Visit to a regional police bomb squad, also speaking for its sister squads. They need a remotely driven, wheeled bomb disposal robot with an arm and claw, so that nobody walks up to a suspect bag. We would build 30 a year.

**Getting there.** It rides in a van on a ramp that takes 200 kg, disruptors included. It must pass doors 760 mm wide and fit a lift car 1.5 m deep with the arm folded for travel. It drives at 3 km/h or more, turns on the spot on asphalt, and climbs ramps and public stairs of 30 degrees. It works in rain and street dirt.

**At the target.** It lifts 15 kg at full reach. The claw must get 800 mm ahead of the front tyres, down to the floor and up to a shelf at 1.8 m, and open to 200 mm. The operator is out of sight and works by camera only, so he wants to look all round from above the arm and to see the claw.

**Disruptors.** It carries two of the squad's own recoilless barrels: 35 mm diameter, 1.6 kg each, with a clamping waist 33 mm in diameter and 48.4 mm long, and under 3 N s of recoil. They are set by hand before a run, pointing up or down. Their firing circuit must be separate from everything else and have its own key.

**Power and safety.** Two hours' work on a charge; the van charges at 24 V. A stop button must cut every drive and hold the robot where it stands, whatever the software does.

**Upkeep.** The squad's garage has a lathe, a pillar drill and a welder. They want to change wheels, wearing parts and batteries themselves, and to make simple spares.

**Cost.** Aim for 20,000 euros to build, without radio and disruptors. Processes and suppliers are open.

# The design

### What the load asks of the arm
Fifteen kilograms weigh 147 N. To get 800 mm past the tyres I plan a grip 1,336 mm from the elbow, which makes 197 N m there. With the lower arm down at 30 degrees and the boom level, the grip is 1,955 mm from the shoulder: 288 N m, or about 610 with the arm's own estimated mass. On a 30 degree slope, 150 kg of robot and 15 of load pull back with 165 × 9.81 × 0.5 = 810 N.

### Filling the gaps between wheels
Four 370 mm tyres at this length would leave 416 mm of bare belly between them. Stair edges are about 320 apart, so one would always stand under it. Six tyres 393 apart leave 23 mm. An edge could still wedge there, so two driven rubber cog wheels a side, 346 across, sit between tyres and hull and run 12 mm off a flat road.

A motor in each wheel loses: on a kerb one wheel may have to take nearly all of a side's torque, so each motor would have to be large. One 750 W worm gear motor a side gives 48 N m. A 13:26 chain at 94% makes that 90 N m, and short 08B chains pass it forward. Both sides push 2 × 90 / 0.185 = 970 N. At 55.5 rpm the tyres do 3.9 km/h.

### Stub axles that one person can pull
A cog's tips pass 8.5 mm from the collars of the neighbouring axles, so no bearing housing fits out there. Each axle runs in two 6005 bearings, one in the hull's side and one in a wall behind it, 56.5 mm apart. The tyre's middle lies 138.5 mm outside the outer one. A sixth of the robot, 245 N, loads the inner bearing with 600 N. At 3 g the axle's weakest section, a 23.9 mm circlip groove, sees 68 MPa in C45 steel. Tipping over a kerb, one pair carries all 183 kg with the load: 83 MPa before any shock. With the groove's notch, its fatigue life has to be worked out.

The outer bearing sits in a turned cartridge and locates the axle; the inner one slides in its wall, so the two never brace each other. With the wheels off, and one inner circlip and four outside screws out, a puller draws out axle and cartridge and leaves the inner bearing behind. Acetal idlers, which are set from outside, tension the axle chains.

### A hull bored after welding
The hull is 4 mm 5052 sheet, laser cut, bent and welded, with two 12 mm 6061 bearing walls inside. A casting would need patterns that 30 a year can't repay. Each side's bearing seats are cut after welding in one clamping, so weld distortion doesn't enter their alignment. Lids close on foam, and moulded rubber boots seal the shoulder actuators where they pass the deck.

### Pushing the arm instead of turning it
A gearbox in the shoulder would have to hold over 600 N m at half a turn a minute; it would be heavy and dear. Two self-locking 3 kN actuators on a lever of at least 235 mm give 1,400 N m. Two 5 kN ones work the elbow. Their lever falls from 170 mm at the bottom to 38 at the top, where 380 N m remain against an estimated 280.

At the bottom their full force would be too much. They would make 1,700 N m, and with the claw snagged at full extension the 45 × 2 boom tube would see about 490 MPa at its front saddle; S355 yields at 355. The controller therefore cuts them off at 800 N m, which is 600 N at the claw and 230 MPa in the tube. The shoulder could put 720 N on the claw, so the controller limits it too.

The lower arm is two rails of 30 × 3 square tube. The 20 mm pivot pins have plain shanks seated 28 mm deep. At 5 kN, 18 mm outside the seat, a shank sees 115 MPa; an M12 thread in bending there would see over 900.

### A boom that shortens for the lift
A fixed boom of full length would make the folded robot 1,726 mm long. With 390 mm of telescope it is 1,336. A plain 38 × 4 tube slides in bronze sleeves, pushed by an actuator alongside. A square bar inside stops it turning, so no keyway breaks the surface that the wiper runs on.

### Grip left over after lifting
Held straight ahead, the load asks 17 N m about the claw's pivot. A 20 N m gear motor on the jaw itself would leave 3 for gripping. A 10:22 chain at 91% gives 40, which leaves 23 N m, or 200 N at the fingers. The chain pulls 1.3 kN, and 1.9 at the motor's peak, of the 2.1 allowed. Both motors together pitch the claw; one opens it. A third motor rolls the wrist with 20 N m. Jaws and wrist plates are cut from 6061 plate, with dowels to carry the torque.

### Looking, aiming and wiring
The camera head pans 178 degrees each way on a bought worm gear motor. Leads twisted through that in a short pedestal would tire, so an 18-way slip ring carries them. Two more cameras watch the claw, one over the wrist and one under it from the side. At 45 degrees of pitch the line from a side camera level with the elbow to the grip would run through a jaw motor. The camera hangs 70 mm lower: its line passes 22 mm under the wrist there, and still 6 at 70 degrees, where the upper camera sees over the wrist. The disruptor clamps index on dowels to 53.5 or 23.5 degrees above the boom's line and 36.5 or 66.5 below it.

One trunk cable serves the arm, with slack loops at the elbow, and a coiled cord follows the extension. The firing lead has its own route, key, relays and a socket that no other plug fits. The stop button breaks the coil circuits of the main contactor and of the brake relay directly.

Two 12 V, 35 Ah lead-acid batteries lie in the nose. Lithium would save mass, but the ramp's limit doesn't ask for that, and lead-acid costs less.

### Building and opening it
Weld, bore and paint first. Then come idlers, axles and chains, the tray of electrics, the motors on their sliding shelf, the shoulder actuators, batteries, decks and wheels. The lower arm goes on before the guard rail, which would leave hardly any room to put in the shoulder pins. Boom, extension, wrist and head follow, and the cables outside the hull last. Four wing screws open the nose lid over the batteries.

### Check against the brief
- **Doors and lift:** met; 689 mm wide over the tyres of the 760, 1,336 long folded of the 1,500.
- **Mass:** to be weighed. The design figure is 150 kg; adding up the pieces gives about 168. Both are under 200.
- **Speed:** met, 3.9 km/h against 3.
- **Slope and stairs:** to be tested. The tyres push 970 N against 810, or 900 at the heavier mass, before rolling losses; grip and balance are open too.
- **Turning on asphalt:** to be tested; an estimated 88 of 90 N m is thin. At 168 kg and with the load in the claw it becomes 107, which takes 45 A instead of the rated 38; the controller gives 60, but the motors' heating has to be worked out.
- **Lift of 15 kg:** the joints have the torque. Balance is to be tested: the load tips with 164 N m about the front axle.
- **Reach:** met for each point on its own, open for all together. The grip gets 930 mm past the tyres with the boom level, but only about 670 past them on the floor and, with the elbow near its upper end switch, 530 at 1.8 m; the wrist gets to 2.1 m in front of them. Does the squad need the 800 on the floor and at the shelf too? That would take a longer boom.
- **Sight:** all round is met by 356 degrees of pan, but with the elbow above 50 degrees the head can look only 10 to 30 down, except straight ahead. The view of the claw is met with the wrist unrolled: the side camera sees the grip under the wrist up to 70 degrees of pitch, and the upper one sees it over the wrist when it is raised further. Past the jaws' spacers, with a load or with the wrist rolled, the view is to be tested.
- **Claw opening:** met, about 250 mm against 200.
- **Disruptors:** both waists fit, with two settings up and two down; clearance is to be proved with empty barrels. The blow of 3 N s on clamps and boom has to be worked out.
- **Two hours:** to be tested; it allows about 13 A on average, since lead-acid batteries give only some three quarters of their 35 Ah in so short a time, while both drive motors at full load take 76. Charging at 24 V is met; at 3 A a full charge takes 12 hours or more.
- **Stop:** the cut is met by the wiring as planned; to be proved on the first robot. Holding on a slope isn't shown: 30 degrees asks up to 1.5 N m of each drive motor's brake, whose torque has to be specified.
- **Separate firing:** partly missed. Key, relays, lead and socket are its own, but it shares the batteries and the control board. It needs its own battery, board and receiver, still cut by the stop button, but through a separate contact; that means one more battery to charge. Their circuit and their place on the robot have to be worked out.
- **Rain and street dirt:** to be tested.
- **Upkeep:** wheels, chains and batteries come out with hand tools; the bearings are pressed on the axles, so both need a puller or a press. The garage has neither, so a puller with pressing sleeves and a draw bolt has to come with each robot; it isn't in the model yet. The lathe can turn simple spares such as idlers. Claw spares come only as matched sets, since their dowel holes are reamed together.
- **Cost:** not costed; quotes have to be added up against the 20,000 euros. Lead-acid batteries, one motor a side, bought actuators and cut, bent and turned pieces serve it.

Weak spots: the arm's force limits and the limits that keep barrels, side camera and camera head off the robot lie in firmware, with no switch behind them. With the lower arm down and the boom short, the side camera would meet the nose about 4 degrees before the elbow's lower end switch. For the cameras this stays open: the side camera needs a stop switch that trips before it touches, and the camera head a torque limit in hardware. More hangs on the rest, since a broken boom drops the bomb and the barrels are loaded. The elbow's and shoulder's actuators need a current limit in hardware, the elbow's lower while the boom is down, and the barrels need stop switches on both arm joints, and on the extension and the wrist roll, since a rolled claw can hit them while the boom is short. Both needs are missed: the levels of the current limit and how it learns that the boom is down, and the places, cams and wiring of the switches, have to be worked out. A hard snag can put about 12 kN on a wrist bearing with a static rating of 5, which would dent it. The two roll bearings must stand about 50 mm apart instead of 18, or be larger.

The model that follows has neither the current limit, nor the stop switches, nor the separate firing circuit, nor the stronger roll bearings; all four hold up its release.

design.py (build123d, millimetres) builds the pieces and their assembly, and ends with product, the parts list, where each made piece names the folder of its shop programs. Its other words: bodies: what moves as one, the first standing still; joins: how the copies of a body hold; joints: a tree, each at 0 in the pose drawn; loops: pins that close a linkage; couples: gears, screws, belts and cables; rolls: how it runs on the floor; cables: drawn only; order: each copy with the way it comes from, and how far; show: about six seconds of the product at work; along: threaded on before the wire is fixed; bends: pressed aside as the other moves; yearly: how many are made in a year; spec: the ratings, loads, sizes and flows of such a product; drives: what moves each axis; tools: tool points with their payload; tolerances: datums, sizes and fits that matter, by piece. Part 1 of 6:

FILE: design.py
"""Six-wheeled bomb disposal robot. x runs toward the tail, y to the robot's right, z up; the origin lies on the floor under the middle axle."""

import math
from collections import defaultdict
from contextlib import contextmanager
from functools import cache

from build123d import *


SIDES = (-1, 1)  # left, right

# ---- Running gear
TYRE_D, TYRE_W, TYRE_Y, TREAD_BLOCKS = 370, 145, 272, 28
RIM_D, BEAD_D, RIM_W = 182, 152, 110  # 6 inch bead seat
AXLE_Z = TYRE_D / 2
CHAIN = dict(pitch=12.7, roller=8.51, inside=7.75, wide=17, high=11.8, tooth=7.2)  # ISO 606 08B-1
AXLE_PITCH = 196.5  # 0.35 under 15.5 pitches, so that a chain goes on slack
AXLES = [k * AXLE_PITCH for k in range(-2, 3)]  # tyre, cog wheel, tyre, cog wheel, tyre
AXLE_NAMES = ("front wheel", "front cog", "middle wheel", "rear cog", "rear wheel")
AXLE_D, COLLAR_D, SEAL_D = 25, 30, 40
AXLE_START, INNER_BEARING_Y, OUTER_BEARING_Y, BEARING_W = 68, 71, 127.5, 12  # from the hull's middle; both bearings are pressed on the axle, and the outer one locates it
WALL_SEAT, BEARING_FLOAT = 47.01, 1  # H7: the inner 6005's outer ring slides in the wall, and stands so far off the seat's floor
DRAW_THREAD = 10, 15  # in an axle's inner end, for the bolt that draws it into the inner bearing: diameter, depth
COLLAR_Y, AXLE_GROOVE, CARTRIDGE_GROOVE = OUTER_BEARING_Y + BEARING_W, (23.9, 1.3), (49.5, 2)  # DIN 471 and DIN 472: diameter, width
WHEEL_HUB, COG_HUB = (232, 312), (147, 193)  # where the hubs begin and end
HUB_WASHER_D, HUB_WASHER_T = 30, 5
KEY_W, KEY_H, KEY_DEEP, KEY_L, KEY_TOP = 8, 7, 4, 40, 15.8  # DIN 6885 on 25
AXLE_TEETH, MOTOR_TEETH, DRIVE_TEETH, CHAIN_LINKS = 19, 13, 26, 50
SPROCKET_L, SPROCKET_Y = 21, (93, 115)  # inner and outer chain plane: 4 clear of the wall, and 5 on the side of each connecting link
SPROCKET_ENDS = (SPROCKET_Y[1] - SPROCKET_Y[0]) / 2 - SPROCKET_L, (SPROCKET_Y[1] - SPROCKET_Y[0]) / 2  # from the middle of the teeth; the longer hubs of a pair meet
AXLE_SHIMS = 1  # a pack that is made up to leave the sprockets 0.3 of float
MOTOR_SPROCKET_ENDS, MOTOR_SET_SCREW = (-24.4, 3.6), -16  # from the middle of its teeth
IDLER_D, IDLER_STUD_D, IDLER_FOOT_D, IDLER_FOOT, IDLER_L, IDLER_SLOT = 22, 16, 26, 2, 47, (135, 158)  # the ends of its slot in the hull's side
IDLER_BORE, IDLER_COVER = IDLER_STUD_D + 0.2, (59, 24, 3)  # the cover closes the slot wherever the idler stands
CARTRIDGE_Y, CARTRIDGE_L, CARTRIDGE_D, SPIGOT_D, SPIGOT_SEAT, CARTRIDGE_PCD = 122, 23, 84, 55.97, 56, 72
SPOT_FACE_D, SPOT_FACE_DEEP = CARTRIDGE_D + 2, 1  # under each flange; cut after welding, from the same zero as the floor of the inner seat
COG_D, COG_LUGS, COG_LUG_H, COG_DISC_D, COG_BOLT_R, COG_RING_ID, COG_HUB_D = 346, 20, 15, 242, 111, 200, 50  # the lugs stay 7 off the road when the tyres have sunk by 5
COG_DISC_T, COG_COVER_T, COG_TREAD_T, COG_SPACER_D = 6, 3, 15, 10
COG_RIM_W, COG_RIM_WALL, COG_COVER_ID = 27, 3, 180  # the two treads are squeezed by a tenth

# ---- Hull
HULL_Y, WALL, COVER = 135, 4, 3
INSIDE_Y = HULL_Y - WALL
NOSE_X, KINK_X, TOWER_X, TAIL_X = -535, -225, 403, 490
BELLY_Z, SILL_Z, TOWER_Z, SLOPE = 108, 384, 503, 16.5
FLOOR_Z, DECK_Z = BELLY_Z + WALL, SILL_Z + COVER
FLANGE_Y = HULL_Y - SPOT_FACE_DEEP
NOSE_Z = SILL_Z - (KINK_X - NOSE_X) * math.tan(math.radians(SLOPE))
SLOPE_L = (KINK_X - NOSE_X) / math.cos(math.radians(SLOPE))
LEDGE_W, LEDGE_T, GASKET_T, GASKET_GAP = 20, 5, 5, 3.3  # the foam is squeezed by a third
LEDGE_END, CROSS_LEDGE_W, SEAM_BAR_T = SLOPE_L - 3.2, 12, 8
LEDGE_Y, OPENING_Y = INSIDE_Y - LEDGE_W / 2, INSIDE_Y - LEDGE_W
LID_END, BOOT_DECK_END = -80, 100
LID_SCREW_S, LID_SCREW_X = 205, -110  # down the slope from the kink; on the level part
BOOT_DECK_SCREWS, REAR_DECK_SCREWS = (-60, 85), (120, 255, 385)
SIDE_SCREWS = ((-120, 352), (-35, 352), (-35, 338), (305, 352))  # they close the fixing points for accessories
NOSE_SCREWS = [(s * 75, z) for s in SIDES for z in (175, 205)]  # and those for a towing bracket
HOOD_SLOT = (200, 10, 477)  # width, height, level
TAIL_FITTINGS = {"stop": (-65, 425, 22), "key": (0, 425, 22), "arm": (65, 425, 22)}  # y, z, thread
RAIL_D, RAIL_WALL, RAIL_SPACER_D, RAIL_BENDS = 20, 2, 10, (0, 60, 100, 100, 100)
RAIL_NOSE_Y, RAIL_NOSE_BOLTS, RAIL_TAIL_Y, RAIL_TAIL_Z = 116, (214, 244), 90, 472
RAIL_HALF = [(NOSE_X - RAIL_D / 2, RAIL_NOSE_Y, 200), (NOSE_X - RAIL_D / 2, RAIL_NOSE_Y, 292), (NOSE_X - RAIL_D / 2, 332, 414), (190, 332, 414), (TAIL_X + RAIL_D / 2, 270, RAIL_TAIL_Z)]
BOX_X, BOX_Y, BOX_H, BOX_T, BOX_GASKET_T, BOX_GAP = (124, 385), 97, 53, 2, 3, 2
BOX_RAIL, BOX_RAIL_X, BOX_SCREWS, BOX_SCREW_H = 15, (165, 370), (175, 350), 9
FRONT_PLUGS, SIDE_PLUGS, PLUG_Z = {"trunk": -25, "link": 25}, {"charge": (150, -1), "horn": (279, -1), "firing": (146, 1)}, 414  # y
PLUG_D = {"trunk": 28, "link": 16, "charge": 16, "horn": 12, "firing": 22}  # no plug fits another's socket: the two M16 have 12 and 3 ways
BOARD_SIZE, BOARD_HOLES, BOARD_MIDDLE_POST, BOARD_X, STANDOFF = (170, 150), (160, 140), 31, 255, 10
SOCKETS = {"left elbow": (-76, -36), "right elbow": (-76, 36), "boom": (-77, -15), "head": (-77, 13.5), "link": (-14, -68), "firing": (-39, 68), "horn": (12, -68),
           "left shoulder": (76, -36), "right shoulder": (76, 36), "power": (62, 0), "converter": (75, -13), "contactor": (76, 0), "controller": (75, 13),
           "left brake": (-14, -52), "right brake": (12, -52), "tail": (32, -68), "charge": (52, -69), "lamp": (-43.5, 22)}  # on the board
DECK_GROMMET, GROMMET_HOLE = (362, 0), 30
HORN_BRACKET_X, HORN_BRACKET_Z, HORN_BRACKET_Y, HORN_BRACKET_BOLTS = (405, 475), (396, 438), 246, ((420, 410), (460, 410))
HORN_Y, HORN_SCREWS, WHIP_AT, WHIP_NUT_H = -205, (414, 432), (422, -233), 6.8
HORN_D, HORN_AHEAD, HORN_DROP, HORN_RISE = 128, 123, 31, 6  # its mouth and its axis from the middle of the foot; it looks up, which keeps the bell 16 off the tyre
MAST_AT, MAST_SCREWS = (520, -45), (440, 472)
RADIO_Y, RADIO_SCREWS, RADIO_KNEE, RADIO_LEAN, RADIO_SIZE, RADIO_FIXINGS = 25, ((425, 5), (425, 45)), 452, 50, (190, 80, 70), (70, 140)

# ---- Inside the hull
BEARING_WALL_Y, BEARING_WALL_T, BEARING_WALL_L, BEARING_WALL_TOP = 74.5, 12, 900, 222
IDLER_X = [x + AXLE_PITCH / 2 for x in AXLES[:-1]]
TIE_RODS = [(x, IDLER_SLOT[0]) for x in IDLER_X]  # they pass through the slots' lower ends and the walls while the welded hull is bored
WALL_WINDOWS, WALL_WINDOW_Z, WALL_WINDOW_D = [x + s * 40 for x in IDLER_X for s in SIDES], 168, 42
ANCHOR_SCREWS, STRAP_X = (-148, -100), (-435, -270)
SHELF_SCREWS, SHELF_T, SHELF_Y = (130, 165, -STRAP_X[1]), 6, 82
WALL_TOP_HOLES = sorted({s * x for s in SIDES for x in ANCHOR_SCREWS + STRAP_X + SHELF_SCREWS})  # both walls are alike
ANCHOR, ANCHOR_T = (sum(ANCHOR_SCREWS) / 2, 246), 12
GEARBOX_Y, GEARBOX_FOOT, GEARBOX_HOLES = 66, 55, [(x, z) for x in (-35, 35) for z in (-14, -46)]
MOTOR_Z = BEARING_WALL_TOP + SHELF_T + GEARBOX_FOOT
BATTERY, BATTERY_X, PAD_T, PAD_GAP = (195, 130, 155), (-429.5, -234.2), 10, 7  # BCI group U1
STRAP_T, STRAP_H = 1.5, FLOOR_Z + BATTERY[2] + PAD_GAP - BEARING_WALL_TOP
BATTERY_POST, POST_H = (70, 40), 8
BEARER_W, BEARER_H, BEARER_PLAY = 12, 20, 1
BEARER_X = (BATTERY_X[1] + (BATTERY[0] + BEARER_W) / 2 + 0.3, 262)  # the first also stops the batteries
TRAY_X, TRAY_Y, TRAY_T, BUFFER_H = (-120, 240), 62, 3, 15
BUFFERS = [(x, y) for x in (-108, 228) for y in (-48, 48)]
TRAY_UNITS = {"Drive controller": (-35, 0, 110, 100), "Contactor": (80, -28, 50, 45), "Breakers": (75, 32, 60, 28), "Converter": (170, 0, 70, 74), "Return diode": (165, -50, 40, 20)}  # x, y, length, width
UNIT_EAR = 6  # from a unit's end to its screw

# ---- Lower arm: u runs from the shoulder to the elbow, w to its back
SHOULDER, ARM_L, ARM_ANGLE = (445, 463), 715, 68
TUBE, TUBE_WALL, EYE_END, EYE_L = 30, 3, 17, 50
ARM_DRAIN_D, ARM_DRAIN_AT = 4, 8  # under each rail, from its lower end, for the water that comes in by the reel's bolt holes
BUSH_D, BUSH_FLANGE, PIVOT_D, PIVOT_PLAY, CLEVIS_HOLE = 23, 1.5, 20, 0.1, 10.1
SHIMS = 1.5  # on each side of an eye; they are moved across it to suit the welded widths
ARM_Y = HULL_Y + SHIMS + PIVOT_PLAY + BUSH_FLANGE + TUBE / 2
PIVOT_L = TUBE + 2 * (BUSH_FLANGE + PIVOT_PLAY + SHIMS)
PIVOT_SINK, PIVOT_TIP, PIVOT_SEAT_L, PIVOT_THREAD = 28, 50, 54, 12  # depths of a pin's plain shank, its tip and its seat
CROSS_U, CROSS_W = (288, 380), 60
TOP_CROSS, TOP_CROSS_WALL, TOP_CROSS_AT = 20, 2, (665, 5)
SHOULDER_PIN, ELBOW_FOOT, ELBOW_LUG_T = (CROSS_U[0], 10), (CROSS_U[1], 22), 8
SHOULDER_BLOCK_D, SHOULDER_BLOCK_T = 56, PIVOT_SEAT_L - WALL
JUNCTION_SIZE, JUNCTION_SCREW_Y = (126, 180, 35), 60
REEL_AT, REEL_D, REEL_CORE_D, REEL_BODY, REEL_FLANGE_T, REEL_PCD, REEL_SPINDLE = (557, 119), 168, 50, 49, 2, 38, 60
REEL_BOLTS, REEL_BRACKET_T, REEL_CLAMP_T, GUIDE_AT = (562, 586), 5, 3, (655, 52)
SHOULDER_ACTUATOR = dict(tube=32, body=350, wiper=6, rod=22, rod_l=437, motor=(32, 44), gap=ANCHOR_T + 0.4, fork=29.8, shut=491, stroke=240, swing=[-12, 8])  # fully out, 50 of the rod is still guided in the tube
ELBOW_ACTUATOR = dict(tube=28, body=310, wiper=12, rod=20, rod_l=300, motor=(16, 92), gap=ELBOW_LUG_T + 0.4, fork=19.8, shut=351, stroke=160, swing=[-30, 30])
PANCAKE_D, PANCAKE_LUGS = 88, 96  # the actuators' motors, and the circle of their three screws
ELBOW_RANGE = [-16, 66]  # the end switches: a degree above the nose lid for all but the barrels and the side camera, which the controller keeps off it, and 5 short of the top cross
BOOT_X, BOOT_FOOT, BOOT_RIM, BOOT_NECK, BOOT_CUFF, BOOT_WALL = 18, (112, 52), (140, 68), 313, 10, 2.5
BOOT_RING_T, BOOT_SCREWS = 2, [(x, y) for x in (-61, 61) for y in (-25, 25)]

# ---- Boom, from the elbow's axis
BOOM_Z, BOOM_D, BOOM_WALL, BOOM_X = 16, 45, 2, (-589, -62)
BEAM_X, ELBOW_EAR_T = -37, 10
BEAM_Y = HULL_Y - ELBOW_EAR_T
ELBOW_BOSS_D, ELBOW_BOSS_L = 28, PIVOT_SEAT_L - ELBOW_EAR_T
BRACE_PIN, CHEEK_Y, SADDLES, SADDLE_T = (-170, -63), 57, (-262, -170, -75), 6
SIDE_ARM, SIDE_ARM_WALL, SIDE_ARM_X, SIDE_ARM_END = 25, 2, (-645, 6), 45
SIDE_ARM_Y, SIDE_ARM_Z, STRUT_X = -HULL_Y + SIDE_ARM / 2, BOOM_Z + SIDE_ARM / 2, -170
DISRUPTOR_X, DISRUPTOR_DIP, BARREL_D, BARREL_OFF = -667, 36.5, 35, 30
CLAMP, CLAMP_SCREWS, CLAMP_CAP_T, CLAMP_GAP = (48, 64), 25, 22, 1
WAIST_D, CLAMP_FLOOR, CLAMP_RECESS, CLAMP_DOWEL_SPAN = 33, 8, 15, 28
CLAMP_STEP, CLAMP_STEPS = 30, (-2, -1, 1, 2)  # the clamps index on their dowels to 53.5 and 23.5 up, 36.5 and 66.5 down; along the boom the inner barrel would meet the wrist
BOOM_CAP_X, OVERTRAVEL = (-64, BEAM_X - TUBE / 2), 3  # the hard stops lie so far beyond the actuator's end switches
INNER_D, INNER_WALL, INNER_REAR, STROKE = 38, 4, BOOM_CAP_X[0] - OVERTRAVEL, 390
GUIDE_X, GUIDE_D, GUIDE_BOSS_H, SLEEVE_L = -575, 8, 10, 40
GUIDE_BAR, GUIDE_NUT_L, GUIDE_SEAT, GUIDE_PLAY, GUIDE_FLOAT = 14, 30, 10, 0.1, 1  # a square bar inside the inner tube; it floats sideways in the cap and up and down in its nut
GUIDE_DIMPLE, GUIDE_SCREW_X = (6, 3), BOOM_CAP_X[0] + GUIDE_SEAT / 2  # diameter and depth, for the set screw that holds the bar
GREASE_X, GREASE_BOSS_H, BREATHER = (GUIDE_X, -92), 5, (-68, 3)  # a nipple under each sleeve; place and diameter of the hole that vents and drains the tube
SLEEVE_HEAD, WIPER = (52, 6), (48, 4)  # diameter, length
EXTENDER_AT, EXTENDER_SCREWS = (39.5, 43), (-6.5, 6.5)
EXTENDER_NOSE, EXTENDER_MOTOR, EXTENDER_CAP = -640, (112, 0), (31, 6)  # the cap's diameter and length
EXTENDER_STUD, JAM_NUT_H, EXTENDER_ADJUST = 30, 5, 3  # two nuts set the rod in the nose plate, so far either way, to suit the welded lengths
NOSE_PLATE_X, NOSE_PLATE_T = -668, 6
CLAW_CAMERAS = ((-8, 92, 0), (85, -70, -35))  # y, z, lean. The upper one sees the raised claw; the right one hangs low enough to see the grip under the wrist up to 70 degrees of pitch
CLAW_CAMERA_DIP, CLAW_LENS_DIP = 35, 12  # the case, and the lens, which is set in its ball to look over the wrist or under it
CORD_AT, CORD_TUBE_D, CORD_TUBE_WALL, CORD_TUBE_X, CORD_CAP_T = (77, 26), 32, 1.5, (-560, -85), 5
CORD_D, COIL_D, COIL_X, COIL_TURNS = 6.5, 26, (-580, -110), 40  # the coil is 260 long when shut and stretches to 1000; the stroke takes it from 470 to 860
WRIST_BOX, WRIST_BOX_SCREWS = (50, 40, 36), ((-12, 8), (12, 8))
FIRING_D, SIDE_ARM_TIES, ARM_TIES, RAIL_TIE_X = 6, (-150, -551), {1: (110, 230), -1: (495, 640)}, 170
FIRING_LOOP = ((-40, -235, -10), (-85, -210, 4))  # between its ties the firing lead bows outward past the elbow's pin, with slack for the whole lift

# ---- Wrist and claw
WRIST_X, WRIST_Y, WRIST_PLATE_T = -831, 50, 10  # the width is set by the gear motors
ROLL_FRONT, ROLL_BEARINGS, ROLL_L, ROLL_FACE, ROLL_SOCKET = -714, (4, 22), 42, 48, 112.5  # from the housing's mouth: bearings, its end, the motor's face, the inner tube
ROLL_D, ROLL_KEY, ROLL_KEY_L, ROLL_KEY_TOP, CROSS_PIN_D = 20, 6, 14, 12.8, 3
ROLL_HOUSING_D, ROLL_FLANGE_D, ROLL_FLANGE_T, ROLL_PCD, ROLL_SPIGOT, ROLL_GROOVE = 50, 70, 6, 60, 2, (44.5, 2)  # DIN 472 groove: diameter, width
CAN_D, CAN_BORE = 48, 43
BLOCK_X, BLOCK_Z, BLOCK_SCREWS, BLOCK_DOWELS = (78, 98), (-32, 28), (-22, 18), (-12, 8)
END_WASHER_D, END_WASHER_T = 30, 5
SERVO_D, SERVO_L, SERVO_PCD, SERVO_PILOT, SERVO_PILOT_L, SERVO_SOCKET = 42, 62, 35, 25, 2, 45  # the gearhead
SERVO_SEAT = SERVO_PILOT + 0.04
JAW_TAIL, ROLL_TAIL = (36, 45), (28, 90)  # motor and brake behind it: diameter, length
SERVO_SHAFT_D, SERVO_SHAFT, SERVO_KEY, SERVO_KEY_L, SERVO_KEY_Z, SERVO_KEYWAY = 12, (2.3, 21), 4, 16, 11.5, (3.5, 7.8)  # shoulder and end; the keyway's floor and top
SMALL_CHAIN = dict(pitch=9.525, roller=5.08, inside=4.77, wide=12.4, high=9, tooth=4)  # ISO 606 06C-1: 2.1 kN allowed, 1.2 at the rated grip and 1.8 at the peak
PINION_TEETH, JAW_TEETH, SMALL_LINKS, SMALL_CHAIN_Y = 10, 22, 28, 69
WRIST_MOTORS = {"front": (-1, 0), "rear": (1, -47)}  # the jaw that it turns: side, angle round the pivot
JAW_LEAD, JAW_T, JAW_Y, FINGER_T = 14, 5, (-33.5, 14.5), 6  # ahead of plumb; the middles of a jaw's two arms
JAW_HUB_D, JAW_PCD, JAW_PIN_D, JAW_BORE = 50, 40, 12, 12.1
JAW_COLLAR_D, JAW_BEARING_W, JAW_OPENING = 55, 7, 60  # for a 6810 bearing
JAW_SPACERS, FINGER_SCREWS = ((-13, -50), (-13, -80)), ((-15, -98), (-11, -109))
FINGER_DOWELS = ((-7.5, -94.5), (-18.5, -110))
JAW_PIN_L = 2 * SMALL_CHAIN_Y + SMALL_CHAIN["tooth"] + 0.5

# ---- Camera head
PAN_X, PEDESTAL_X, PEDESTAL_Z, PEDESTAL_T, PEDESTAL_SIDE_T = -27, (-200, -5), 73, 10, 3
PEDESTAL_Y, PEDESTAL_SCREWS = BOOM_D / 2, (-130, -42)
PEDESTAL_NOTCH = (BEAM_X - 5, 32)  # the head's leads leave the pedestal here, along the cross beam
TURRET_Z = PEDESTAL_Z + PEDESTAL_T + BUSH_FLANGE
TILT_X, TILT_H, TILT_DOWN = -43, 52, 9  # from the turret's foot; the axis lies near the lens, so that the head can dip past its pedestal
TURRET_D, TURRET_ARM_T, TURRET_PCD, HEAD_PIN_AT = 28, 16, 20.5, 19
TURRET_TOP = TILT_H - TURRET_ARM_T / 2
PAN_SHAFT_D, PAN_FLAT, PAN_BORE = 15, 7, 10  # the leads go down the pan axis, and not out of the head's tail, where panning would drag them over the extension's motor
HEAD_LEADS, HEAD_TIE_Y = {"camera": (5, 0, 1.9), "lamp": (3.5, -1.8, -1.9), "tilt": (3.5, 1.8, -1.9)}, -44  # diameter, and place where the slip ring's wires part into them; the tie on the cross beam
PAN_RING, PAN_RING_STUB, PAN_RING_WIRES = (12.5, 26), (6, 6), 4  # capsule slip ring: diameter and length of its case and of its rotor's stub; its 18 wires together
PAN_RING_SEAT, PAN_RING_Z, PAN_RING_SCREW_Z = PAN_RING[0] + 0.1, TURRET_TOP - PAN_RING[1] - 0.5, 24  # it lies in the turret, under the arm
LEAD_TUBE, LEAD_TUBE_BEND = (8, 5.5), 20  # outside and bore; it is stretched over the rotor's stub
LEAD_BUSH_BORE, LEAD_BUSH_L = 9, 20  # it lines the turret arm and stands as high as its screw heads, so that the leads bend over no metal edge
HEAD_SHAFT_L, HOOD_GAP, HOOD_GASKET = 25, 2.5, (10, 4)  # the foam strips: width, thickness
WORM_HOLES = [(x, y) for x in (-35, 13) for y in (-15, 15)]
TILT_CHEEK_Y, TILT_CHEEK_T, TILT_CHEEK_FEET = 21, 8, (2, 22)
HEAD_Y, HEAD_TOP, HOOD_X, HOOD_T, HOOD_SKIRT, VISOR_Z = 88, 74, (-79, 206), 2, -10, 29
HEAD_TRAY_X, HEAD_FLOOR, HEAD_TRAY_T, HOOD_SCREWS, HEAD_SLOT = (-24, 135), -24, 3, (9, 82, 154), (-14, 78)
HEAD_WING = (184, 3.5)  # the tray's sides run on past its rear wall, to this end and lower edge: the tail straddles the extension's motor when the head looks up
LENS_AT, MICROPHONE_AT, LAMP_X = (25, 39), (-45, 32), -51
LAMP_LEAD, LAMP_LEAD_HOLE = (-1, -16), 10

# ---- Threads, ISO 261 coarse, and their clearance holes, ISO 273 medium
PITCH = {3: 0.5, 4: 0.7, 5: 0.8, 6: 1, 8: 1.25, 10: 1.5, 12: 1.75, 16: 2}
CLEAR = {3: 3.4, 4: 4.5, 5: 5.5, 6: 6.6, 8: 9, 10: 11}
CLINCH_HOLE, STANDOFF_HOLE, RIVET_NUT_HOLE, PANEL_PLAY = {4: 5.4, 5: 6.4, 6: 8.7}, 4.2, 7, 0.4
SEAT_6004, SEAT_6005, SEAT_6810 = [d - 0.02 for d in (42, 47, 65)]  # N7
JOURNAL_OVER = 0.01  # k5, where an inner ring is pressed on
LEAD_IN, SUNK_HEAD = 0.5, 2.24  # chamfer of a bore; ISO 10642 head as a multiple of the thread
EDGE_BREAK = 0.3  # cut edges that a hand meets are chamfered so far, or tumbled
TIGHT, SLIP = [{d: d + over for d in (4, 5)} for over in (-0.02, 0.02)]  # reamed holes for ISO 2338 dowels

X, Y, Z = Vector(1, 0, 0), Vector(0, 1, 0), Vector(0, 0, 1)
UP, DOWN = (Align.CENTER, Align.CENTER, Align.MIN), (Align.CENTER, Align.CENTER, Align.MAX)
LONGWAYS = Plane((0, 0, 0), x_dir=X, z_dir=-Y)  # sketch x is x, sketch y is z


# ======== Drawing aids

def polar(r, degrees):
    return r * math.cos(math.radians(degrees)), r * math.sin(math.radians(degrees))


def ring_of(pcd, count, first=45):
    return [polar(pcd / 2, first + k * 360 / count) for k in range(count)]


def facing(point, way, x_dir=None):
    """A place whose z axis points along way."""
    way = Vector(way)
    return Plane(Vector(point), x_dir=x_dir or (X if abs(way.normalized().X) < 0.9 else Y), z_dir=way).location


def path_through(points, closed=False):
    """Straights and arcs through (point, corner radius) pairs."""
    spots, corners, edges = [Vector(p) for p, _ in points], [], []
    for k, (p, (_, r)) in enumerate(zip(spots, points)):
        if not r:
            corners.append((p, None, p))
            continue
        a, b = (spots[k - 1] - p).normalized(), (spots[(k + 1) % len(spots)] - p).normalized()
        half = math.acos(a.dot(b)) / 2
        corners.append((p + a * r / math.tan(half), p + (a + b).normalized() * (r / math.sin(half) - r), p + b * r / math.tan(half)))
    for k, (start, middle, end) in enumerate(corners):
        if middle is not None:
            edges.append(Edge.make_three_point_arc(start, middle, end))
        after = corners[(k + 1) % len(corners)][0]
        if (closed or k + 1 < len(corners)) and (after - end).length > 1e-6:
            edges.append(Edge.make_line(end, after))
    return Wire(edges)


def outline(*points):
    """A face through (x, y) or (x, y, corner radius)."""
    return Face(path_through([(p[:2], p[2] if len(p) > 2 else 0) for p in points], closed=True))


def wrap(*circles):
    """The face that a band spans round circles (x, y, r), given anticlockwise."""
    ways = [math.degrees(math.atan2(b[1] - a[1], b[0] - a[0]) - math.acos((a[2] - b[2]) / math.dist(a[:2], b[:2]))) for a, b in zip(circles, circles[1:] + circles[:1])]
    on = lambda c, degrees: Vector(c[:2]) + Vector(polar(c[2], degrees))
    edges = []
    for k, c in enumerate(circles):
        edges.append(Edge.make_three_point_arc(on(c, ways[k - 1]), on(c, ways[k - 1] + (ways[k] - ways[k - 1]) % 360 / 2), on(c, ways[k])))
        edges.append(Edge.make_line(on(c, ways[k]), on(circles[(k + 1) % len(circles)], ways[k])))
    return Face(Wire(edges))


def folded(points, t, radius=None):
    """The section of a bent sheet that lies to the left of the line through points."""
    radius, spots = radius or t, [Vector(p) for p in points]
    lefts = [Z.cross((b - a).normalized()) for a, b in zip(spots, spots[1:])]
    right, left = [], []
    for k, p in enumerate(spots):
        a, b = lefts[max(k - 1, 0)], lefts[min(k, len(lefts) - 1)]
        q, turn = p + (a + b) * t / (1 + a.dot(b)), a.cross(b).Z
        radii = (0, 0) if abs(turn) < 1e-9 else (radius + t, radius) if turn > 0 else (radius, radius + t)
        right.append((p.X, p.Y, radii[0]))
        left.append((q.X, q.Y, radii[1]))
    return outline(*right, *left[::-1])


def turned(*points, mode=Mode.ADD):
    """Revolves a half section of (radius, z) or (radius, z, corner radius) about z."""
    revolve(LONGWAYS * outline(*points), Axis.Z, mode=mode)


def block(xs, ys, zs, radius=0, mode=Mode.ADD):
    """A block between limits, with its upright edges rounded."""
    extrude(Plane.XY.offset(min(zs)) * outline(*[(x, y, radius) for x, y in ((xs[0], ys[0]), (xs[1], ys[0]), (xs[1], ys[1]), (xs[0], ys[1]))]), abs(zs[1] - zs[0]), dir=Z, mode=mode)


def pegs(d, length, points, way, mode=Mode.ADD):
    with Locations(*[facing(p, way) for p in points]):
        Cylinder(d / 2, length, align=UP, mode=mode)


def holes(d, depth, points, way):
    pegs(d, depth, points, way, Mode.SUBTRACT)


def drilled(d, depth, points, way):
    """Blind holes that end in the drill's point."""
    holes(d, depth, points, way)
    with Locations(*[facing(Vector(p) + Vector(way) * depth, way) for p in points]):
        Cone(d / 2, 0, d / 2 / math.tan(math.radians(59)), align=UP, mode=Mode.SUBTRACT)


def tapped(d, depth, points, way):
    """Blind threads, drilled three pitches deeper."""
    drilled(round(d - PITCH[d] + 0.01, 1), depth + 3 * PITCH[d], points, way)
    holes(d, depth, points, way)


def countersinks(d, across, points, way):
    with Locations(*[facing(p, way) for p in points]):
        Cone(across / 2, d / 2, (across - d) / 2, align=UP, mode=Mode.SUBTRACT)


def lead_ins(d, points, way, through=0):
    """Chamfers the mouths of bores; through is the way to their far mouths."""
    countersinks(d, d + 2 * LEAD_IN, points, way)
    if through:
        countersinks(d, d + 2 * LEAD_IN, [Vector(p) + way * through for p in points], -way)


def cut_outs(d, points):
    """Round holes in the sketch."""
    with Locations(*points):
        Circle(d / 2, mode=Mode.SUBTRACT)


def square_tube(size, wall, length, mitres=(0, 0)):
    """Along z from 0; each mitre leans about y."""
    with BuildSketch(Plane.XY.offset(-size)) as section:
        RectangleRounded(size, size, wall)
        Rectangle(size - 2 * wall, size - 2 * wall, mode=Mode.SUBTRACT)
    extrude(section.sketch, length + 2 * size)
    split(bisect_by=Plane((0, 0, 0), z_dir=(-math.tan(math.radians(mitres[0])), 0, 1)), keep=Keep.TOP)
    split(bisect_by=Plane((0, 0, length), z_dir=(-math.tan(math.radians(mitres[1])), 0, 1)), keep=Keep.BOTTOM)


def pan_of(xs, y, t, end_h, side_h):
    """A sheet pan on z = 0 with its four rims bent up; the ends stand between the sides."""
    bend = 2 * t
    extrude(LONGWAYS * folded([(xs[0], end_h), (xs[0], 0), (xs[1], 0), (xs[1], end_h)], t), y - bend - t, both=True)
    extrude(Plane.YZ.offset(xs[0] + bend + t) * folded([(-y, side_h), (-y, 0), (y, 0), (y, side_h)], t), xs[1] - xs[0] - 2 * (bend + t), dir=X)
    for x in (xs[0], xs[1] - t):
        block((x, x + t), (-y + t + 0.5, y - t - 0.5), (bend + t, end_h))
    for side in (-y, y - t):
        block((xs[0], xs[1]), (side, side + t), (bend + t, side_h))


def keyway(width, length, floor, middle):
    """A round-ended keyway along z, open toward +x."""
    with BuildSketch(Plane((floor, 0, middle), x_dir=Z, z_dir=X)) as slot:
        SlotOverall(length, width)
    extrude(slot.sketch, width, mode=Mode.SUBTRACT)


def pitch_radius(chain, teeth):
    return chain["pitch"] / 2 / math.sin(math.pi / teeth)


def centre_distance(chain, small, large, links):
    """Between two sprockets that a taut chain of so many links joins."""
    c = links * chain["pitch"] / 3
    for _ in range(40):
        a = math.asin((pitch_radius(chain, large) - pitch_radius(chain, small)) / c)
        c = (links - small * (0.5 - a / math.pi) - large * (0.5 + a / math.pi)) * chain["pitch"] / 2 / math.cos(a)
    return c


def chain_pins(chain, small, large, links, seat):
    """The pins of a chain round a large sprocket at the origin, one of whose gaps lies at the angle seat, and a small one on +x; and the angle of a gap of the small one."""
    c, big, little = centre_distance(chain, small, large, links), pitch_radius(chain, large), pitch_radius(chain, small)
    leave = 90 - math.degrees(math.asin((big - little) / c))
    run, round_big, round_small = c * math.sin(math.radians(leave)) / chain["pitch"], large * (1 - leave / 180), small * leave / 180
    first, pins, gap = (seat - leave) * large / 360 % 1, [], 0
    for s in (first + k for k in range(links)):
        if s < round_big:
            pins.append(Vector(polar(big, leave + s * 360 / large)))
        elif (s := s - round_big) < run:
            pins.append(Vector(polar(big, -leave)) + Vector(polar(s * chain["pitch"], 90 - leave)))
        elif (s := s - run) < round_small:
            gap = s * 360 / small - leave
            pins.append(c * X + Vector(polar(little, gap)))
        else:
            pins.append(c * X + Vector(polar(little, leave)) + Vector(polar((s - round_small) * chain["pitch"], 90 + leave)))
    return pins, gap


def sprocket_teeth(chain, teeth, seat=0):
    """A sprocket's outline, with a gap at the angle seat."""
    r, hollow, edges = pitch_radius(chain, teeth), 0.52 * chain["roller"], []
    lip = Vector(r, 0) + Vector(polar(hollow, 125 + 90 / teeth))
    tip = Vector(polar(r + 0.17 * chain["pitch"], 180 / teeth * 0.86))
    under = lambda p: Vector(p.X, -p.Y)
    for k in range(teeth):
        turn = lambda p, more=0: p.rotate(Axis.Z, seat + (k + more) * 360 / teeth)
        edges += [Edge.make_line(turn(under(tip)), turn(under(lip))), Edge.make_three_point_arc(turn(under(lip)), turn(Vector(r - hollow, 0)), turn(lip)),
                  Edge.make_line(turn(lip), turn(tip)), Edge.make_line(turn(tip), turn(under(tip), 1))]
    return Face(Wire(edges))


# ======== Where things lie

ARM = Pos(SHOULDER[0], 0, SHOULDER[1]) * Rot(0, ARM_ANGLE, 0)
BOOM = Pos((ARM * Pos(-ARM_L, 0, 0)).position)
WRIST = BOOM * Pos(WRIST_X, 0, BOOM_Z)
TURRET = BOOM * Pos(PAN_X, 0, TURRET_Z)
HEAD = TURRET * Pos(TILT_X, 0, TILT_H) * Rot(0, -TILT_DOWN, 0)
NOSE = Pos(KINK_X, 0, SILL_Z) * Rot(0, -SLOPE, 0)
RADIO = Pos(RADIO_KNEE, RADIO_Y, TOWER_Z) * Rot(0, -RADIO_LEAN, 0)
SPARE_PLUG = facing((265, 168, 706), (0.28, 0, 1))


def on(frame, x, y=0, z=0):
    return (frame * Pos(x, y, z)).position


def on_arm(u, w, y=0):
    return on(ARM, -u, y, w)


SHOULDER_SPAN = on_arm(*SHOULDER_PIN) - Vector(ANCHOR[0], 0, ANCHOR[1])
ELBOW_SPAN = on(BOOM, BRACE_PIN[0], 0, BRACE_PIN[1]) - on_arm(*ELBOW_FOOT)
SHOULDER_LINE = facing((ANCHOR[0], 0, ANCHOR[1]), SHOULDER_SPAN, Y.cross(SHOULDER_SPAN))
ELBOW_LINE = facing(on_arm(*ELBOW_FOOT), ELBOW_SPAN, Y.cross(ELBOW_SPAN))
MOTOR_C = centre_distance(CHAIN, MOTOR_TEETH, DRIVE_TEETH, CHAIN_LINKS)
MOTOR_RISE = math.degrees(math.asin((MOTOR_Z - AXLE_Z) / MOTOR_C))
MOTOR_X = AXLES[-1] - polar(MOTOR_C, MOTOR_RISE)[0]
TAUT_PITCH = centre_distance(CHAIN, AXLE_TEETH, AXLE_TEETH, CHAIN_LINKS)
IDLER_LIFT = math.sqrt(AXLE_PITCH * (TAUT_PITCH - AXLE_PITCH))  # takes up a new chain's slack; the top of the slot takes 8 mm
IDLER_Z = AXLE_Z - pitch_radius(CHAIN, AXLE_TEETH) + IDLER_LIFT - (CHAIN["high"] + IDLER_D) / 2
WRIST_C = centre_distance(SMALL_CHAIN, PINION_TEETH, JAW_TEETH, SMALL_LINKS)
RAIL_PATH = [(Vector(x, -y, z), r) for (x, y, z), r in zip(RAIL_HALF, RAIL_BENDS)]
RAIL_PATH += [(Vector(p.X, -p.Y, p.Z), r) for p, r in RAIL_PATH[::-1]]
RAIL_BOLTS = [(NOSE_X, s * RAIL_NOSE_Y, z) for s in SIDES for z in RAIL_NOSE_BOLTS] + [(TAIL_X, s * RAIL_TAIL_Y, RAIL_TAIL_Z) for s in SIDES]
UNIT_SCREWS = {name: [(x + s * (length / 2 + UNIT_EAR), y) for s in SIDES] for name, (x, y, length, _) in TRAY_UNITS.items()}
TOWER_SCREWS = [(x, MAST_AT[1]) for x in MAST_SCREWS] + list(RADIO_SCREWS)
CARTRIDGE_SCREWS = [(x + a, AXLE_Z + b) for x in AXLES for a, b in ring_of(CARTRIDGE_PCD, 4)]
BOOT_NUTS = [(BOOT_X + x, s * BEARING_WALL_Y + y) for x, y in BOOT_SCREWS for s in SIDES]
WALL_NOTCHES = sorted(s * x for s in SIDES for x in BEARER_X)
CLAMP_DOWELS = [(DISRUPTOR_X + x, z) for x, z in ring_of(CLAMP_DOWEL_SPAN, 2, DISRUPTOR_DIP - CLAMP_STEP)]
SHELF_HOLES = [(MOTOR_X + x, s * (GEARBOX_Y + z)) for s in SIDES for x, z in GEARBOX_HOLES]
BOARD_POSTS = [(a * BOARD_HOLES[0] / 2, b * BOARD_HOLES[1] / 2) for a in SIDES for b in SIDES] + [(0, s * BOARD_MIDDLE_POST) for s in SIDES]


# ======== Hull

@cache
def make_hull_side(s):
    """Its outer face looks toward that side."""
    with BuildPart() as side:
        with BuildSketch(LONGWAYS):
            add(outline((NOSE_X, BELLY_Z, 2 * WALL), (TAIL_X, BELLY_Z, 2 * WALL), (TAIL_X, TOWER_Z), (TOWER_X, TOWER_Z, 2 * WALL), (TOWER_X, SILL_Z), (KINK_X, SILL_Z, COVER), (NOSE_X, NOSE_Z)))
            cut_outs(SPIGOT_SEAT, [(x, AXLE_Z) for x in AXLES])
            cut_outs(CLINCH_HOLE[5], [*CARTRIDGE_SCREWS, *SIDE_SCREWS])
            cut_outs(PIVOT_D, [SHOULDER])
            cut_outs(CLINCH_HOLE[6], HORN_BRACKET_BOLTS)
            with Locations(*[(x, sum(IDLER_SLOT) / 2) for x in IDLER_X]):
                SlotCenterToCenter(IDLER_SLOT[1] - IDLER_SLOT[0], CLEAR[8], rotation=90, mode=Mode.SUBTRACT)
        extrude(amount=WALL / 2, both=True)
        holes(SPOT_FACE_D, SPOT_FACE_DEEP, [(x, s * WALL / 2, AXLE_Z) for x in AXLES], -s * Y)
    return side.part


@cache
def make_belly():
    """Nose plate, floor and tail plate in one."""
    with BuildPart() as belly:
        extrude(LONGWAYS * folded([(NOSE_X, NOSE_Z), (NOSE_X, BELLY_Z), (TAIL_X, BELLY_Z), (TAIL_X, TOWER_Z - WALL)], WALL), INSIDE_Y, both=True)
        holes(CLEAR[5], WALL, [(x, y, BELLY_Z) for x, y in BUFFERS], Z)
        for bolt in RAIL_BOLTS:
            holes(CLINCH_HOLE[6], WALL, [bolt], X if bolt[0] < 0 else -X)
        holes(CLINCH_HOLE[6], WALL, [(NOSE_X, y, z) for y, z in NOSE_SCREWS], X)
        for y, z, thread in TAIL_FITTINGS.values():
            holes(thread + PANEL_PLAY, WALL, [(TAIL_X, y, z)], -X)
    return belly.part

@cache
def make_tail_hood():
    with BuildPart() as hood:
        extrude(LONGWAYS * folded([(TAIL_X, TOWER_Z), (TOWER_X, TOWER_Z), (TOWER_X, SILL_Z - GASKET_GAP - LEDGE_T)], WALL), INSIDE_Y, both=True)
        with BuildSketch(Plane.YZ.offset(TOWER_X)):
            with Locations((0, HOOD_SLOT[2] - WALL)):
                RectangleRounded(HOOD_SLOT[0], HOOD_SLOT[1], 2)
        extrude(amount=WALL, mode=Mode.SUBTRACT)
        holes(CLINCH_HOLE[5], WALL, [(x, y, TOWER_Z) for x, y in TOWER_SCREWS], -Z)
    return hood.part


def pivot_seat(d, length):
    """Stands behind a plate on z = 0. A pivot pin's shank lies in its H7 bore, and is drawn onto the floor by its thread."""
    with BuildPart() as boss:
        turned((0, 0), (d / 2, 0), (d / 2, length - 1), (d / 2 - 1, length), (0, length))
        holes(PIVOT_D, length - PIVOT_SEAT_L + PIVOT_SINK, [(0, 0, 0)], Z)
        holes(PIVOT_THREAD, length, [(0, 0, 0)], Z)  # M12
    return boss.part


@cache
def make_shoulder_block():
    return pivot_seat(SHOULDER_BLOCK_D, SHOULDER_BLOCK_T)


def under_the_kink(depth, down_slope, end):
    """A line that follows the hull's top edge at a depth."""
    return [(on(NOSE, -down_slope, 0, -depth).X, on(NOSE, -down_slope, 0, -depth).Z), (KINK_X + depth * math.tan(math.radians(SLOPE / 2)), SILL_Z - depth), (end, SILL_Z - depth)]


@cache
def make_ledge():
    with BuildPart() as ledge:
        extrude(LONGWAYS * folded(under_the_kink(GASKET_GAP + LEDGE_T, LEDGE_END, TOWER_X), LEDGE_T), LEDGE_W / 2, both=True)
        holes(5, 10, [(x, 0, SILL_Z) for x in (LID_SCREW_X, *BOOT_DECK_SCREWS, *REAR_DECK_SCREWS)], -Z)  # M5
        holes(5, 10, [on(NOSE, -LID_SCREW_S)], on(NOSE, 0, 0, -1) - NOSE.position)
    return ledge.part


def gasket(xs, screws):
    with BuildPart() as strip:
        with BuildSketch():
            add(outline((xs[0], -LEDGE_W / 2), (xs[1], -LEDGE_W / 2), (xs[1], LEDGE_W / 2), (xs[0], LEDGE_W / 2)))
            cut_outs(6, [(x, 0) for x in screws])
        extrude(amount=GASKET_T)
    return strip.part


@cache
def make_deck_gasket():
    return gasket((KINK_X + 0.5, TOWER_X), (LID_SCREW_X, *BOOT_DECK_SCREWS, *REAR_DECK_SCREWS))


@cache
def make_nose_gasket():
    return gasket((0.5 - LEDGE_END, -0.5), (-LID_SCREW_S,))


@cache
def make_cross_ledge():
    """Closes the ledge at nose and tail."""
    with BuildPart() as ledge:
        Box(CROSS_LEDGE_W, 2 * OPENING_Y, LEDGE_T, align=DOWN)
    return ledge.part


@cache
def make_seam_bar():
    """Lies under an edge of the boot deck; the next lid closes on its rebate, toward +x."""
    with BuildPart() as bar:
        Box(2 * CROSS_LEDGE_W, 2 * OPENING_Y - 1, SEAM_BAR_T, align=DOWN)
        block((0, CROSS_LEDGE_W), (-OPENING_Y, OPENING_Y), (-GASKET_GAP, 0), mode=Mode.SUBTRACT)
    return bar.part


@cache
def make_cross_gasket():
    with BuildPart() as strip:
        Box(CROSS_LEDGE_W, 2 * OPENING_Y, GASKET_T, align=UP)
    return strip.part


@cache
def make_nose_lid():
    with BuildPart() as lid:
        extrude(LONGWAYS * folded(under_the_kink(0, SLOPE_L - 1.5, LID_END - 0.5), COVER), HULL_Y, both=True)
        holes(CLEAR[5], COVER, [(LID_SCREW_X, s * LEDGE_Y, SILL_Z) for s in SIDES], Z)
        holes(CLEAR[5], COVER, [on(NOSE, -LID_SCREW_S, s * LEDGE_Y) for s in SIDES], on(NOSE, 0, 0, 1) - NOSE.position)
    return lid.part


@cache
def make_boot_deck():
    with BuildPart() as deck:
        with BuildSketch():
            add(outline((LID_END, -HULL_Y), (BOOT_DECK_END, -HULL_Y), (BOOT_DECK_END, HULL_Y), (LID_END, HULL_Y)))
            with Locations([(BOOT_X - 6, s * BEARING_WALL_Y) for s in SIDES]):
                RectangleRounded(92, 38, 12, mode=Mode.SUBTRACT)
            cut_outs(CLEAR[5], [(x, s * LEDGE_Y) for x in BOOT_DECK_SCREWS for s in SIDES])
            cut_outs(CLINCH_HOLE[4], BOOT_NUTS)
        extrude(amount=COVER)
    return deck.part


@cache
def make_rear_deck():
    with BuildPart() as deck:
        with BuildSketch():
            add(outline((BOOT_DECK_END + 0.5, -HULL_Y), (TOWER_X - 0.5, -HULL_Y), (TOWER_X - 0.5, HULL_Y), (BOOT_DECK_END + 0.5, HULL_Y)))
            cut_outs(CLEAR[5], [(x, s * LEDGE_Y) for x in REAR_DECK_SCREWS for s in SIDES])
            cut_outs(STANDOFF_HOLE, [(BOARD_X + x, y) for x, y in BOARD_POSTS])
            cut_outs(GROMMET_HOLE, [DECK_GROMMET])
        extrude(amount=COVER)
    return deck.part


@cache
def make_box_rail():
    with BuildPart() as rail:
        block(BOX_RAIL_X, (-BOX_RAIL / 2, BOX_RAIL / 2), (0, BOX_RAIL))
        holes(4, BOX_RAIL, [(x, -BOX_RAIL / 2, BOX_SCREW_H) for x in BOX_SCREWS], Y)  # M4
    return rail.part


@cache
def make_deck_box():
    """Top and sides in one; z counts from the deck."""
    with BuildPart() as box:
        extrude(Plane.YZ.offset(BOX_X[0]) * folded([(BOX_Y, BOX_GAP), (BOX_Y, BOX_H), (-BOX_Y, BOX_H), (-BOX_Y, BOX_GAP)], BOX_T), BOX_X[1] - BOX_X[0], dir=X)
        holes(CLEAR[4], 2 * BOX_Y, [(x, -BOX_Y, BOX_SCREW_H) for x in BOX_SCREWS], Y)
        for name, (x, s) in SIDE_PLUGS.items():
            holes(PLUG_D[name] + PANEL_PLAY, BOX_T, [(x, s * BOX_Y, PLUG_Z - DECK_Z)], -s * Y)
    return box.part


def box_end(plugs):
    y, top = BOX_Y - BOX_T, BOX_H - BOX_T
    with BuildPart() as end:
        with BuildSketch(Plane.YZ):
            add(outline((-y, BOX_GAP), (y, BOX_GAP), (y, top, BOX_T), (-y, top, BOX_T)))
            for at, d in plugs:
                cut_outs(d + PANEL_PLAY, [(at, PLUG_Z - DECK_Z)])
        extrude(amount=BOX_T)
    return end.part


@cache
def make_box_front():
    return box_end([(y, PLUG_D[name]) for name, y in FRONT_PLUGS.items()])


@cache
def make_box_back():
    return box_end(())


@cache
def make_box_gasket():
    with BuildPart() as frame:
        with BuildSketch():
            RectangleRounded(BOX_X[1] - BOX_X[0] + 10, 2 * BOX_Y + 10, 3)
            Rectangle(BOX_X[1] - BOX_X[0] - 10, 2 * (BOX_Y - BOX_T), mode=Mode.SUBTRACT)
        extrude(amount=BOX_GASKET_T)
    return frame.part


@cache
def make_guard_rail():
    with BuildPart() as rail:
        with BuildSketch(Plane(RAIL_PATH[0][0], z_dir=Z)):
            Circle(RAIL_D / 2)
            Circle(RAIL_D / 2 - RAIL_WALL, mode=Mode.SUBTRACT)
        sweep(path=path_through(RAIL_PATH))
        for bolt in RAIL_BOLTS:
            holes(RAIL_SPACER_D + 0.2, RAIL_D + 2, [Vector(bolt) - X * math.copysign(1, bolt[0])], X * math.copysign(1, bolt[0]))
    return rail.part


BOOT_SEAT = Plane(SHOULDER_LINE.inverse() * Pos(BOOT_X, 0, DECK_Z))  # the deck, as the actuator's line sees it


def boot_body(less=0.0, past=0.0):
    """The boot's outer skin, or with less the room inside it, along the actuator's line."""
    neck = 0.94 * SHOULDER_ACTUATOR["tube"] / 2 + BOOT_WALL  # the cuff is stretched onto the tube
    with BuildPart() as skin:
        with BuildSketch(BOOT_SEAT.offset(-past)):
            Ellipse(BOOT_FOOT[0] / 2 - 1.4 * less, BOOT_FOOT[1] / 2 - less)
        with BuildSketch(Plane(facing((6, 0, BOOT_NECK - 44), (-0.22, 0, 1), (1, 0, 0.22)))):
            Ellipse(neck + 10 - less, neck + 5 - less)
        with BuildSketch(Plane.XY.offset(BOOT_NECK)) as cuff:
            Ellipse(neck + 0.1 - less, neck - less)
        loft()
        extrude(cuff.sketch, BOOT_CUFF + past)
    return skin.part


@cache
def make_boot():
    with BuildPart() as boot:
        with BuildSketch(BOOT_SEAT):
            RectangleRounded(*BOOT_RIM, 9)
        extrude(amount=BOOT_WALL)
        add(boot_body())
        add(boot_body(BOOT_WALL, 0.5), mode=Mode.SUBTRACT)
        with BuildSketch(BOOT_SEAT):
            with Locations(*BOOT_SCREWS):
                Circle(3)
        extrude(amount=BOOT_WALL, mode=Mode.SUBTRACT)
    return boot.part


@cache
def make_boot_ring():
    with BuildPart() as ring:
        with BuildSketch():
            RectangleRounded(*BOOT_RIM, 9)
            with Locations((2, 0)):
                SlotOverall(BOOT_FOOT[0] + 8, BOOT_FOOT[1] + 2, mode=Mode.SUBTRACT)
            cut_outs(CLEAR[4], BOOT_SCREWS)
        extrude(amount=BOOT_RING_T)
    return ring.part


@cache
def make_horn_bracket():
    with BuildPart() as bracket:
        section = folded([(-HULL_Y, HORN_BRACKET_Z[0]), (-HULL_Y, HORN_BRACKET_Z[1]), (-HORN_BRACKET_Y, HORN_BRACKET_Z[1])], WALL)
        extrude(Plane.YZ.offset(HORN_BRACKET_X[0]) * section, HORN_BRACKET_X[1] - HORN_BRACKET_X[0], dir=X)
        holes(CLEAR[6], WALL, [(x, -HULL_Y, z) for x, z in HORN_BRACKET_BOLTS], -Y)
        holes(CLEAR[5], WALL, [(x, HORN_Y, HORN_BRACKET_Z[1]) for x in HORN_SCREWS], -Z)
        holes(CLEAR[8], WALL, [(*WHIP_AT, HORN_BRACKET_Z[1])], -Z)
    return bracket.part


@cache
def make_mast_bracket():
    with BuildPart() as bracket:
        with BuildSketch():
            add(wrap((MAST_SCREWS[0], 0, 12), (MAST_AT[0], 0, 18)))
            cut_outs(CLEAR[5], [(x, 0) for x in MAST_SCREWS])
            cut_outs(CLEAR[10], [(MAST_AT[0], 0)])
        extrude(amount=WALL)
    return bracket.part


@cache
def make_radio_bracket():
    with BuildPart() as bracket:
        top = on(RADIO, RADIO_FIXINGS[1] + 15)
        extrude(LONGWAYS.offset(-RADIO_Y) * folded([(TOWER_X + 10, TOWER_Z), (RADIO_KNEE, TOWER_Z), (top.X, top.Z)], WALL), 32, both=True)
        holes(CLEAR[5], WALL, [(x, y, TOWER_Z) for x, y in RADIO_SCREWS], Z)
        holes(CLEAR[5], WALL, [on(RADIO, s) for s in RADIO_FIXINGS], on(RADIO, 0, 0, 1) - RADIO.position)
    return bracket.part


# ======== Running gear. Axles and hubs lie along z, which on the axles counts from the hull's middle; their keys face +x.

@cache
def make_cartridge():
    flange, spigot, seat, groove = CARTRIDGE_D / 2, SPIGOT_D / 2, SEAT_6005 / 2, CARTRIDGE_GROOVE[0] / 2
    face, clip, shoulder = [y - CARTRIDGE_Y for y in (FLANGE_Y, OUTER_BEARING_Y, COLLAR_Y)]
    with BuildPart() as cartridge:
        turned((seat + 0.5, 0), (spigot - 0.5, 0), (spigot, 0.5), (spigot, face), (flange, face), (flange, CARTRIDGE_L - 1), (flange - 1, CARTRIDGE_L),
               (SEAL_D / 2 + 0.5, CARTRIDGE_L), (SEAL_D / 2, CARTRIDGE_L - 0.5), (SEAL_D / 2, shoulder), (seat, shoulder),  # seats for a 30 x 40 seal and a 6005 bearing
               (seat, clip), (groove, clip), (groove, clip - CARTRIDGE_GROOVE[1]), (seat, clip - CARTRIDGE_GROOVE[1]), (seat, 0.5))
        holes(CLEAR[6], CARTRIDGE_L, [(x, y, 0) for x, y in ring_of(CARTRIDGE_PCD, 4)], Z)  # wide for M5, since the nuts are set before the seat is bored
    return cartridge.part


SPROCKET_KEY_Y = sum(SPROCKET_Y) / 2


def hub_key_y(hub):
    return hub[0] + 22


def axle(hub):
    r, seat, slide, end, floor = AXLE_D / 2, (AXLE_D + JOURNAL_OVER) / 2, AXLE_D / 2 - 0.02, hub[1] - 1, AXLE_GROOVE[0] / 2
    inner, outer = [[(slide, y - AXLE_GROOVE[1]), (floor, y - AXLE_GROOVE[1]), (floor, y), (seat, y), (seat, y + BEARING_W)] for y in (INNER_BEARING_Y, OUTER_BEARING_Y)]  # a circlip's groove and a 6005's journal
    with BuildPart() as shaft:
        turned((0, AXLE_START), (r - 0.8, AXLE_START), (slide, AXLE_START + 0.8), *inner, (slide, SPROCKET_KEY_Y - KEY_L / 2 - LEAD_IN), *outer,
               (COLLAR_D / 2 - 0.5, COLLAR_Y), (COLLAR_D / 2, COLLAR_Y + 0.5), (COLLAR_D / 2, hub[0]), (slide, hub[0]), (slide, end - 0.8), (r - 0.8, end), (0, end))
        tapped(10, 25, [(0, 0, end)], -Z)
        tapped(*DRAW_THREAD, [(0, 0, AXLE_START)], Z)
        for middle in (SPROCKET_KEY_Y, hub_key_y(hub)):
            keyway(KEY_W, KEY_L, r - KEY_DEEP, middle)
    return shaft.part


@cache
def make_wheel_axle():
    return axle(WHEEL_HUB)


@cache
def make_cog_axle():
    return axle(COG_HUB)


@cache
def make_axle_spacer():
    with BuildPart() as spacer:
        turned((AXLE_D / 2 + 0.05, 0), (20, 0), (20, SPROCKET_L - 1), (15.5, SPROCKET_L - 1), (15.5, SPROCKET_L), (AXLE_D / 2 + 0.05, SPROCKET_L))
        block((0, KEY_TOP), (-KEY_W / 2, KEY_W / 2), (0, SPROCKET_L), mode=Mode.SUBTRACT)
    return spacer.part


@cache
def make_cog_hub():
    with BuildPart() as hub:
        r, length = AXLE_D / 2, COG_HUB[1] - COG_HUB[0]
        turned((r + 0.5, 0), (COG_HUB_D / 2 - 0.5, 0), (COG_HUB_D / 2, 0.5), (COG_HUB_D / 2, length - 0.5), (COG_HUB_D / 2 - 0.5, length), (r + 0.5, length), (r, length - 0.5), (r, 0.5))
        block((0, KEY_TOP), (-KEY_W / 2, KEY_W / 2), (0, length), mode=Mode.SUBTRACT)
    return hub.part


@cache
def make_hub_washer():
    with BuildPart() as washer:
        r = HUB_WASHER_D / 2
        turned((CLEAR[10] / 2, 0), (r, 0), (r, HUB_WASHER_T - 1), (r - 1, HUB_WASHER_T), (CLEAR[10] / 2, HUB_WASHER_T))
    return washer.part


COG_BOLTS = ring_of(2 * COG_BOLT_R, 6, 30)


@cache
def make_cog_disc():
    """Its top faces the tyres, so the screws are sunk."""
    with BuildPart() as disc:
        with BuildSketch():
            Circle(COG_DISC_D / 2)
            cut_outs(COG_HUB_D + 0.3, [(0, 0)])
            cut_outs(CLEAR[6], COG_BOLTS)
        extrude(amount=COG_DISC_T)
        countersinks(CLEAR[6], 6 * SUNK_HEAD, [(x, y, COG_DISC_T) for x, y in COG_BOLTS], -Z)
    return disc.part


@cache
def make_cog_rim():
    """Carries the treads all round."""
    with BuildPart() as rim:
        Cylinder(COG_RING_ID / 2, COG_RIM_W, align=UP)
        holes(COG_RING_ID - 2 * COG_RIM_WALL, COG_RIM_W, [(0, 0, 0)], Z)
    return rim.part


@cache
def make_cog_cover():
    with BuildPart() as cover:
        with BuildSketch():
            Circle(COG_DISC_D / 2)
            cut_outs(COG_COVER_ID, [(0, 0)])
            cut_outs(CLEAR[6], COG_BOLTS)
        extrude(amount=COG_COVER_T)
    return cover.part


@cache
def make_cog_tread():
    step, tip, root = 360 / COG_LUGS, COG_D / 2, COG_D / 2 - COG_LUG_H
    with BuildPart() as tread:
        with BuildSketch():
            add(outline(*[polar(r, step * (k + f)) for k in range(COG_LUGS) for r, f in ((root, -0.34), (tip, -0.24), (tip, 0.24), (root, 0.34))]))
            cut_outs(COG_RING_ID + 0.2, [(0, 0)])
            cut_outs(COG_SPACER_D + 0.6, COG_BOLTS)
        extrude(amount=COG_TREAD_T)
    return tread.part


@cache
def make_bearing_wall():
    """Lies flat: y is the height above the ground. The seats open toward +z, and are bored through the hull's side once the hull is welded."""
    seats = [(x, AXLE_Z, 0) for x in AXLES]
    with BuildPart() as wall:
        block((-BEARING_WALL_L / 2, BEARING_WALL_L / 2), (FLOOR_Z, BEARING_WALL_TOP), (-BEARING_WALL_T, 0))
        holes(WALL_WINDOW_D, BEARING_WALL_T, seats + [(x, WALL_WINDOW_Z, 0) for x in WALL_WINDOWS], -Z)
        holes(WALL_SEAT, WALL_SEAT_DEEP, seats, -Z)
        lead_ins(WALL_SEAT, seats, -Z)
        holes(CLEAR[8], BEARING_WALL_T, [(x, z, 0) for x, z in TIE_RODS], -Z)
        with Locations(*[(x, FLOOR_Z, 0) for x in WALL_NOTCHES]):
            Box(BEARER_W + 2 * BEARER_PLAY, 2 * (BEARER_H + BEARER_PLAY), BEARING_WALL_T, align=DOWN, mode=Mode.SUBTRACT)
        tapped(6, 16, [(x, BEARING_WALL_TOP, -BEARING_WALL_T / 2) for x in WALL_TOP_HOLES], -Y)
    return wall.part


@cache
def make_idler_stud():
    """Is clamped to the hull's side from outside, anywhere along its slot."""
    with BuildPart() as stud:
        r, top = IDLER_STUD_D / 2, IDLER_FOOT + IDLER_L
        turned((0, 0), (IDLER_FOOT_D / 2, 0), (IDLER_FOOT_D / 2, IDLER_FOOT), (r, IDLER_FOOT), (r, top - 1), (r - 1, top), (0, top))
        tapped(8, 21, [(0, 0, 0)], Z)
    return stud.part


@cache
def make_idler():
    """Lifts a chain's lower run in either plane; the bearing wall keeps it on its stud."""
    with BuildPart() as idler:
        Cylinder(IDLER_D / 2, IDLER_L, align=UP)
        holes(IDLER_BORE, IDLER_L, [(0, 0, 0)], Z)
    return idler.part


@cache
def make_idler_cover():
    """Lies under the idler's bolt, and slides with it."""
    with BuildPart() as cover:
        with BuildSketch():
            RectangleRounded(*IDLER_COVER[:2], 4)
            cut_outs(CLEAR[8], [(0, 0)])
        extrude(amount=IDLER_COVER[2])
    return cover.part
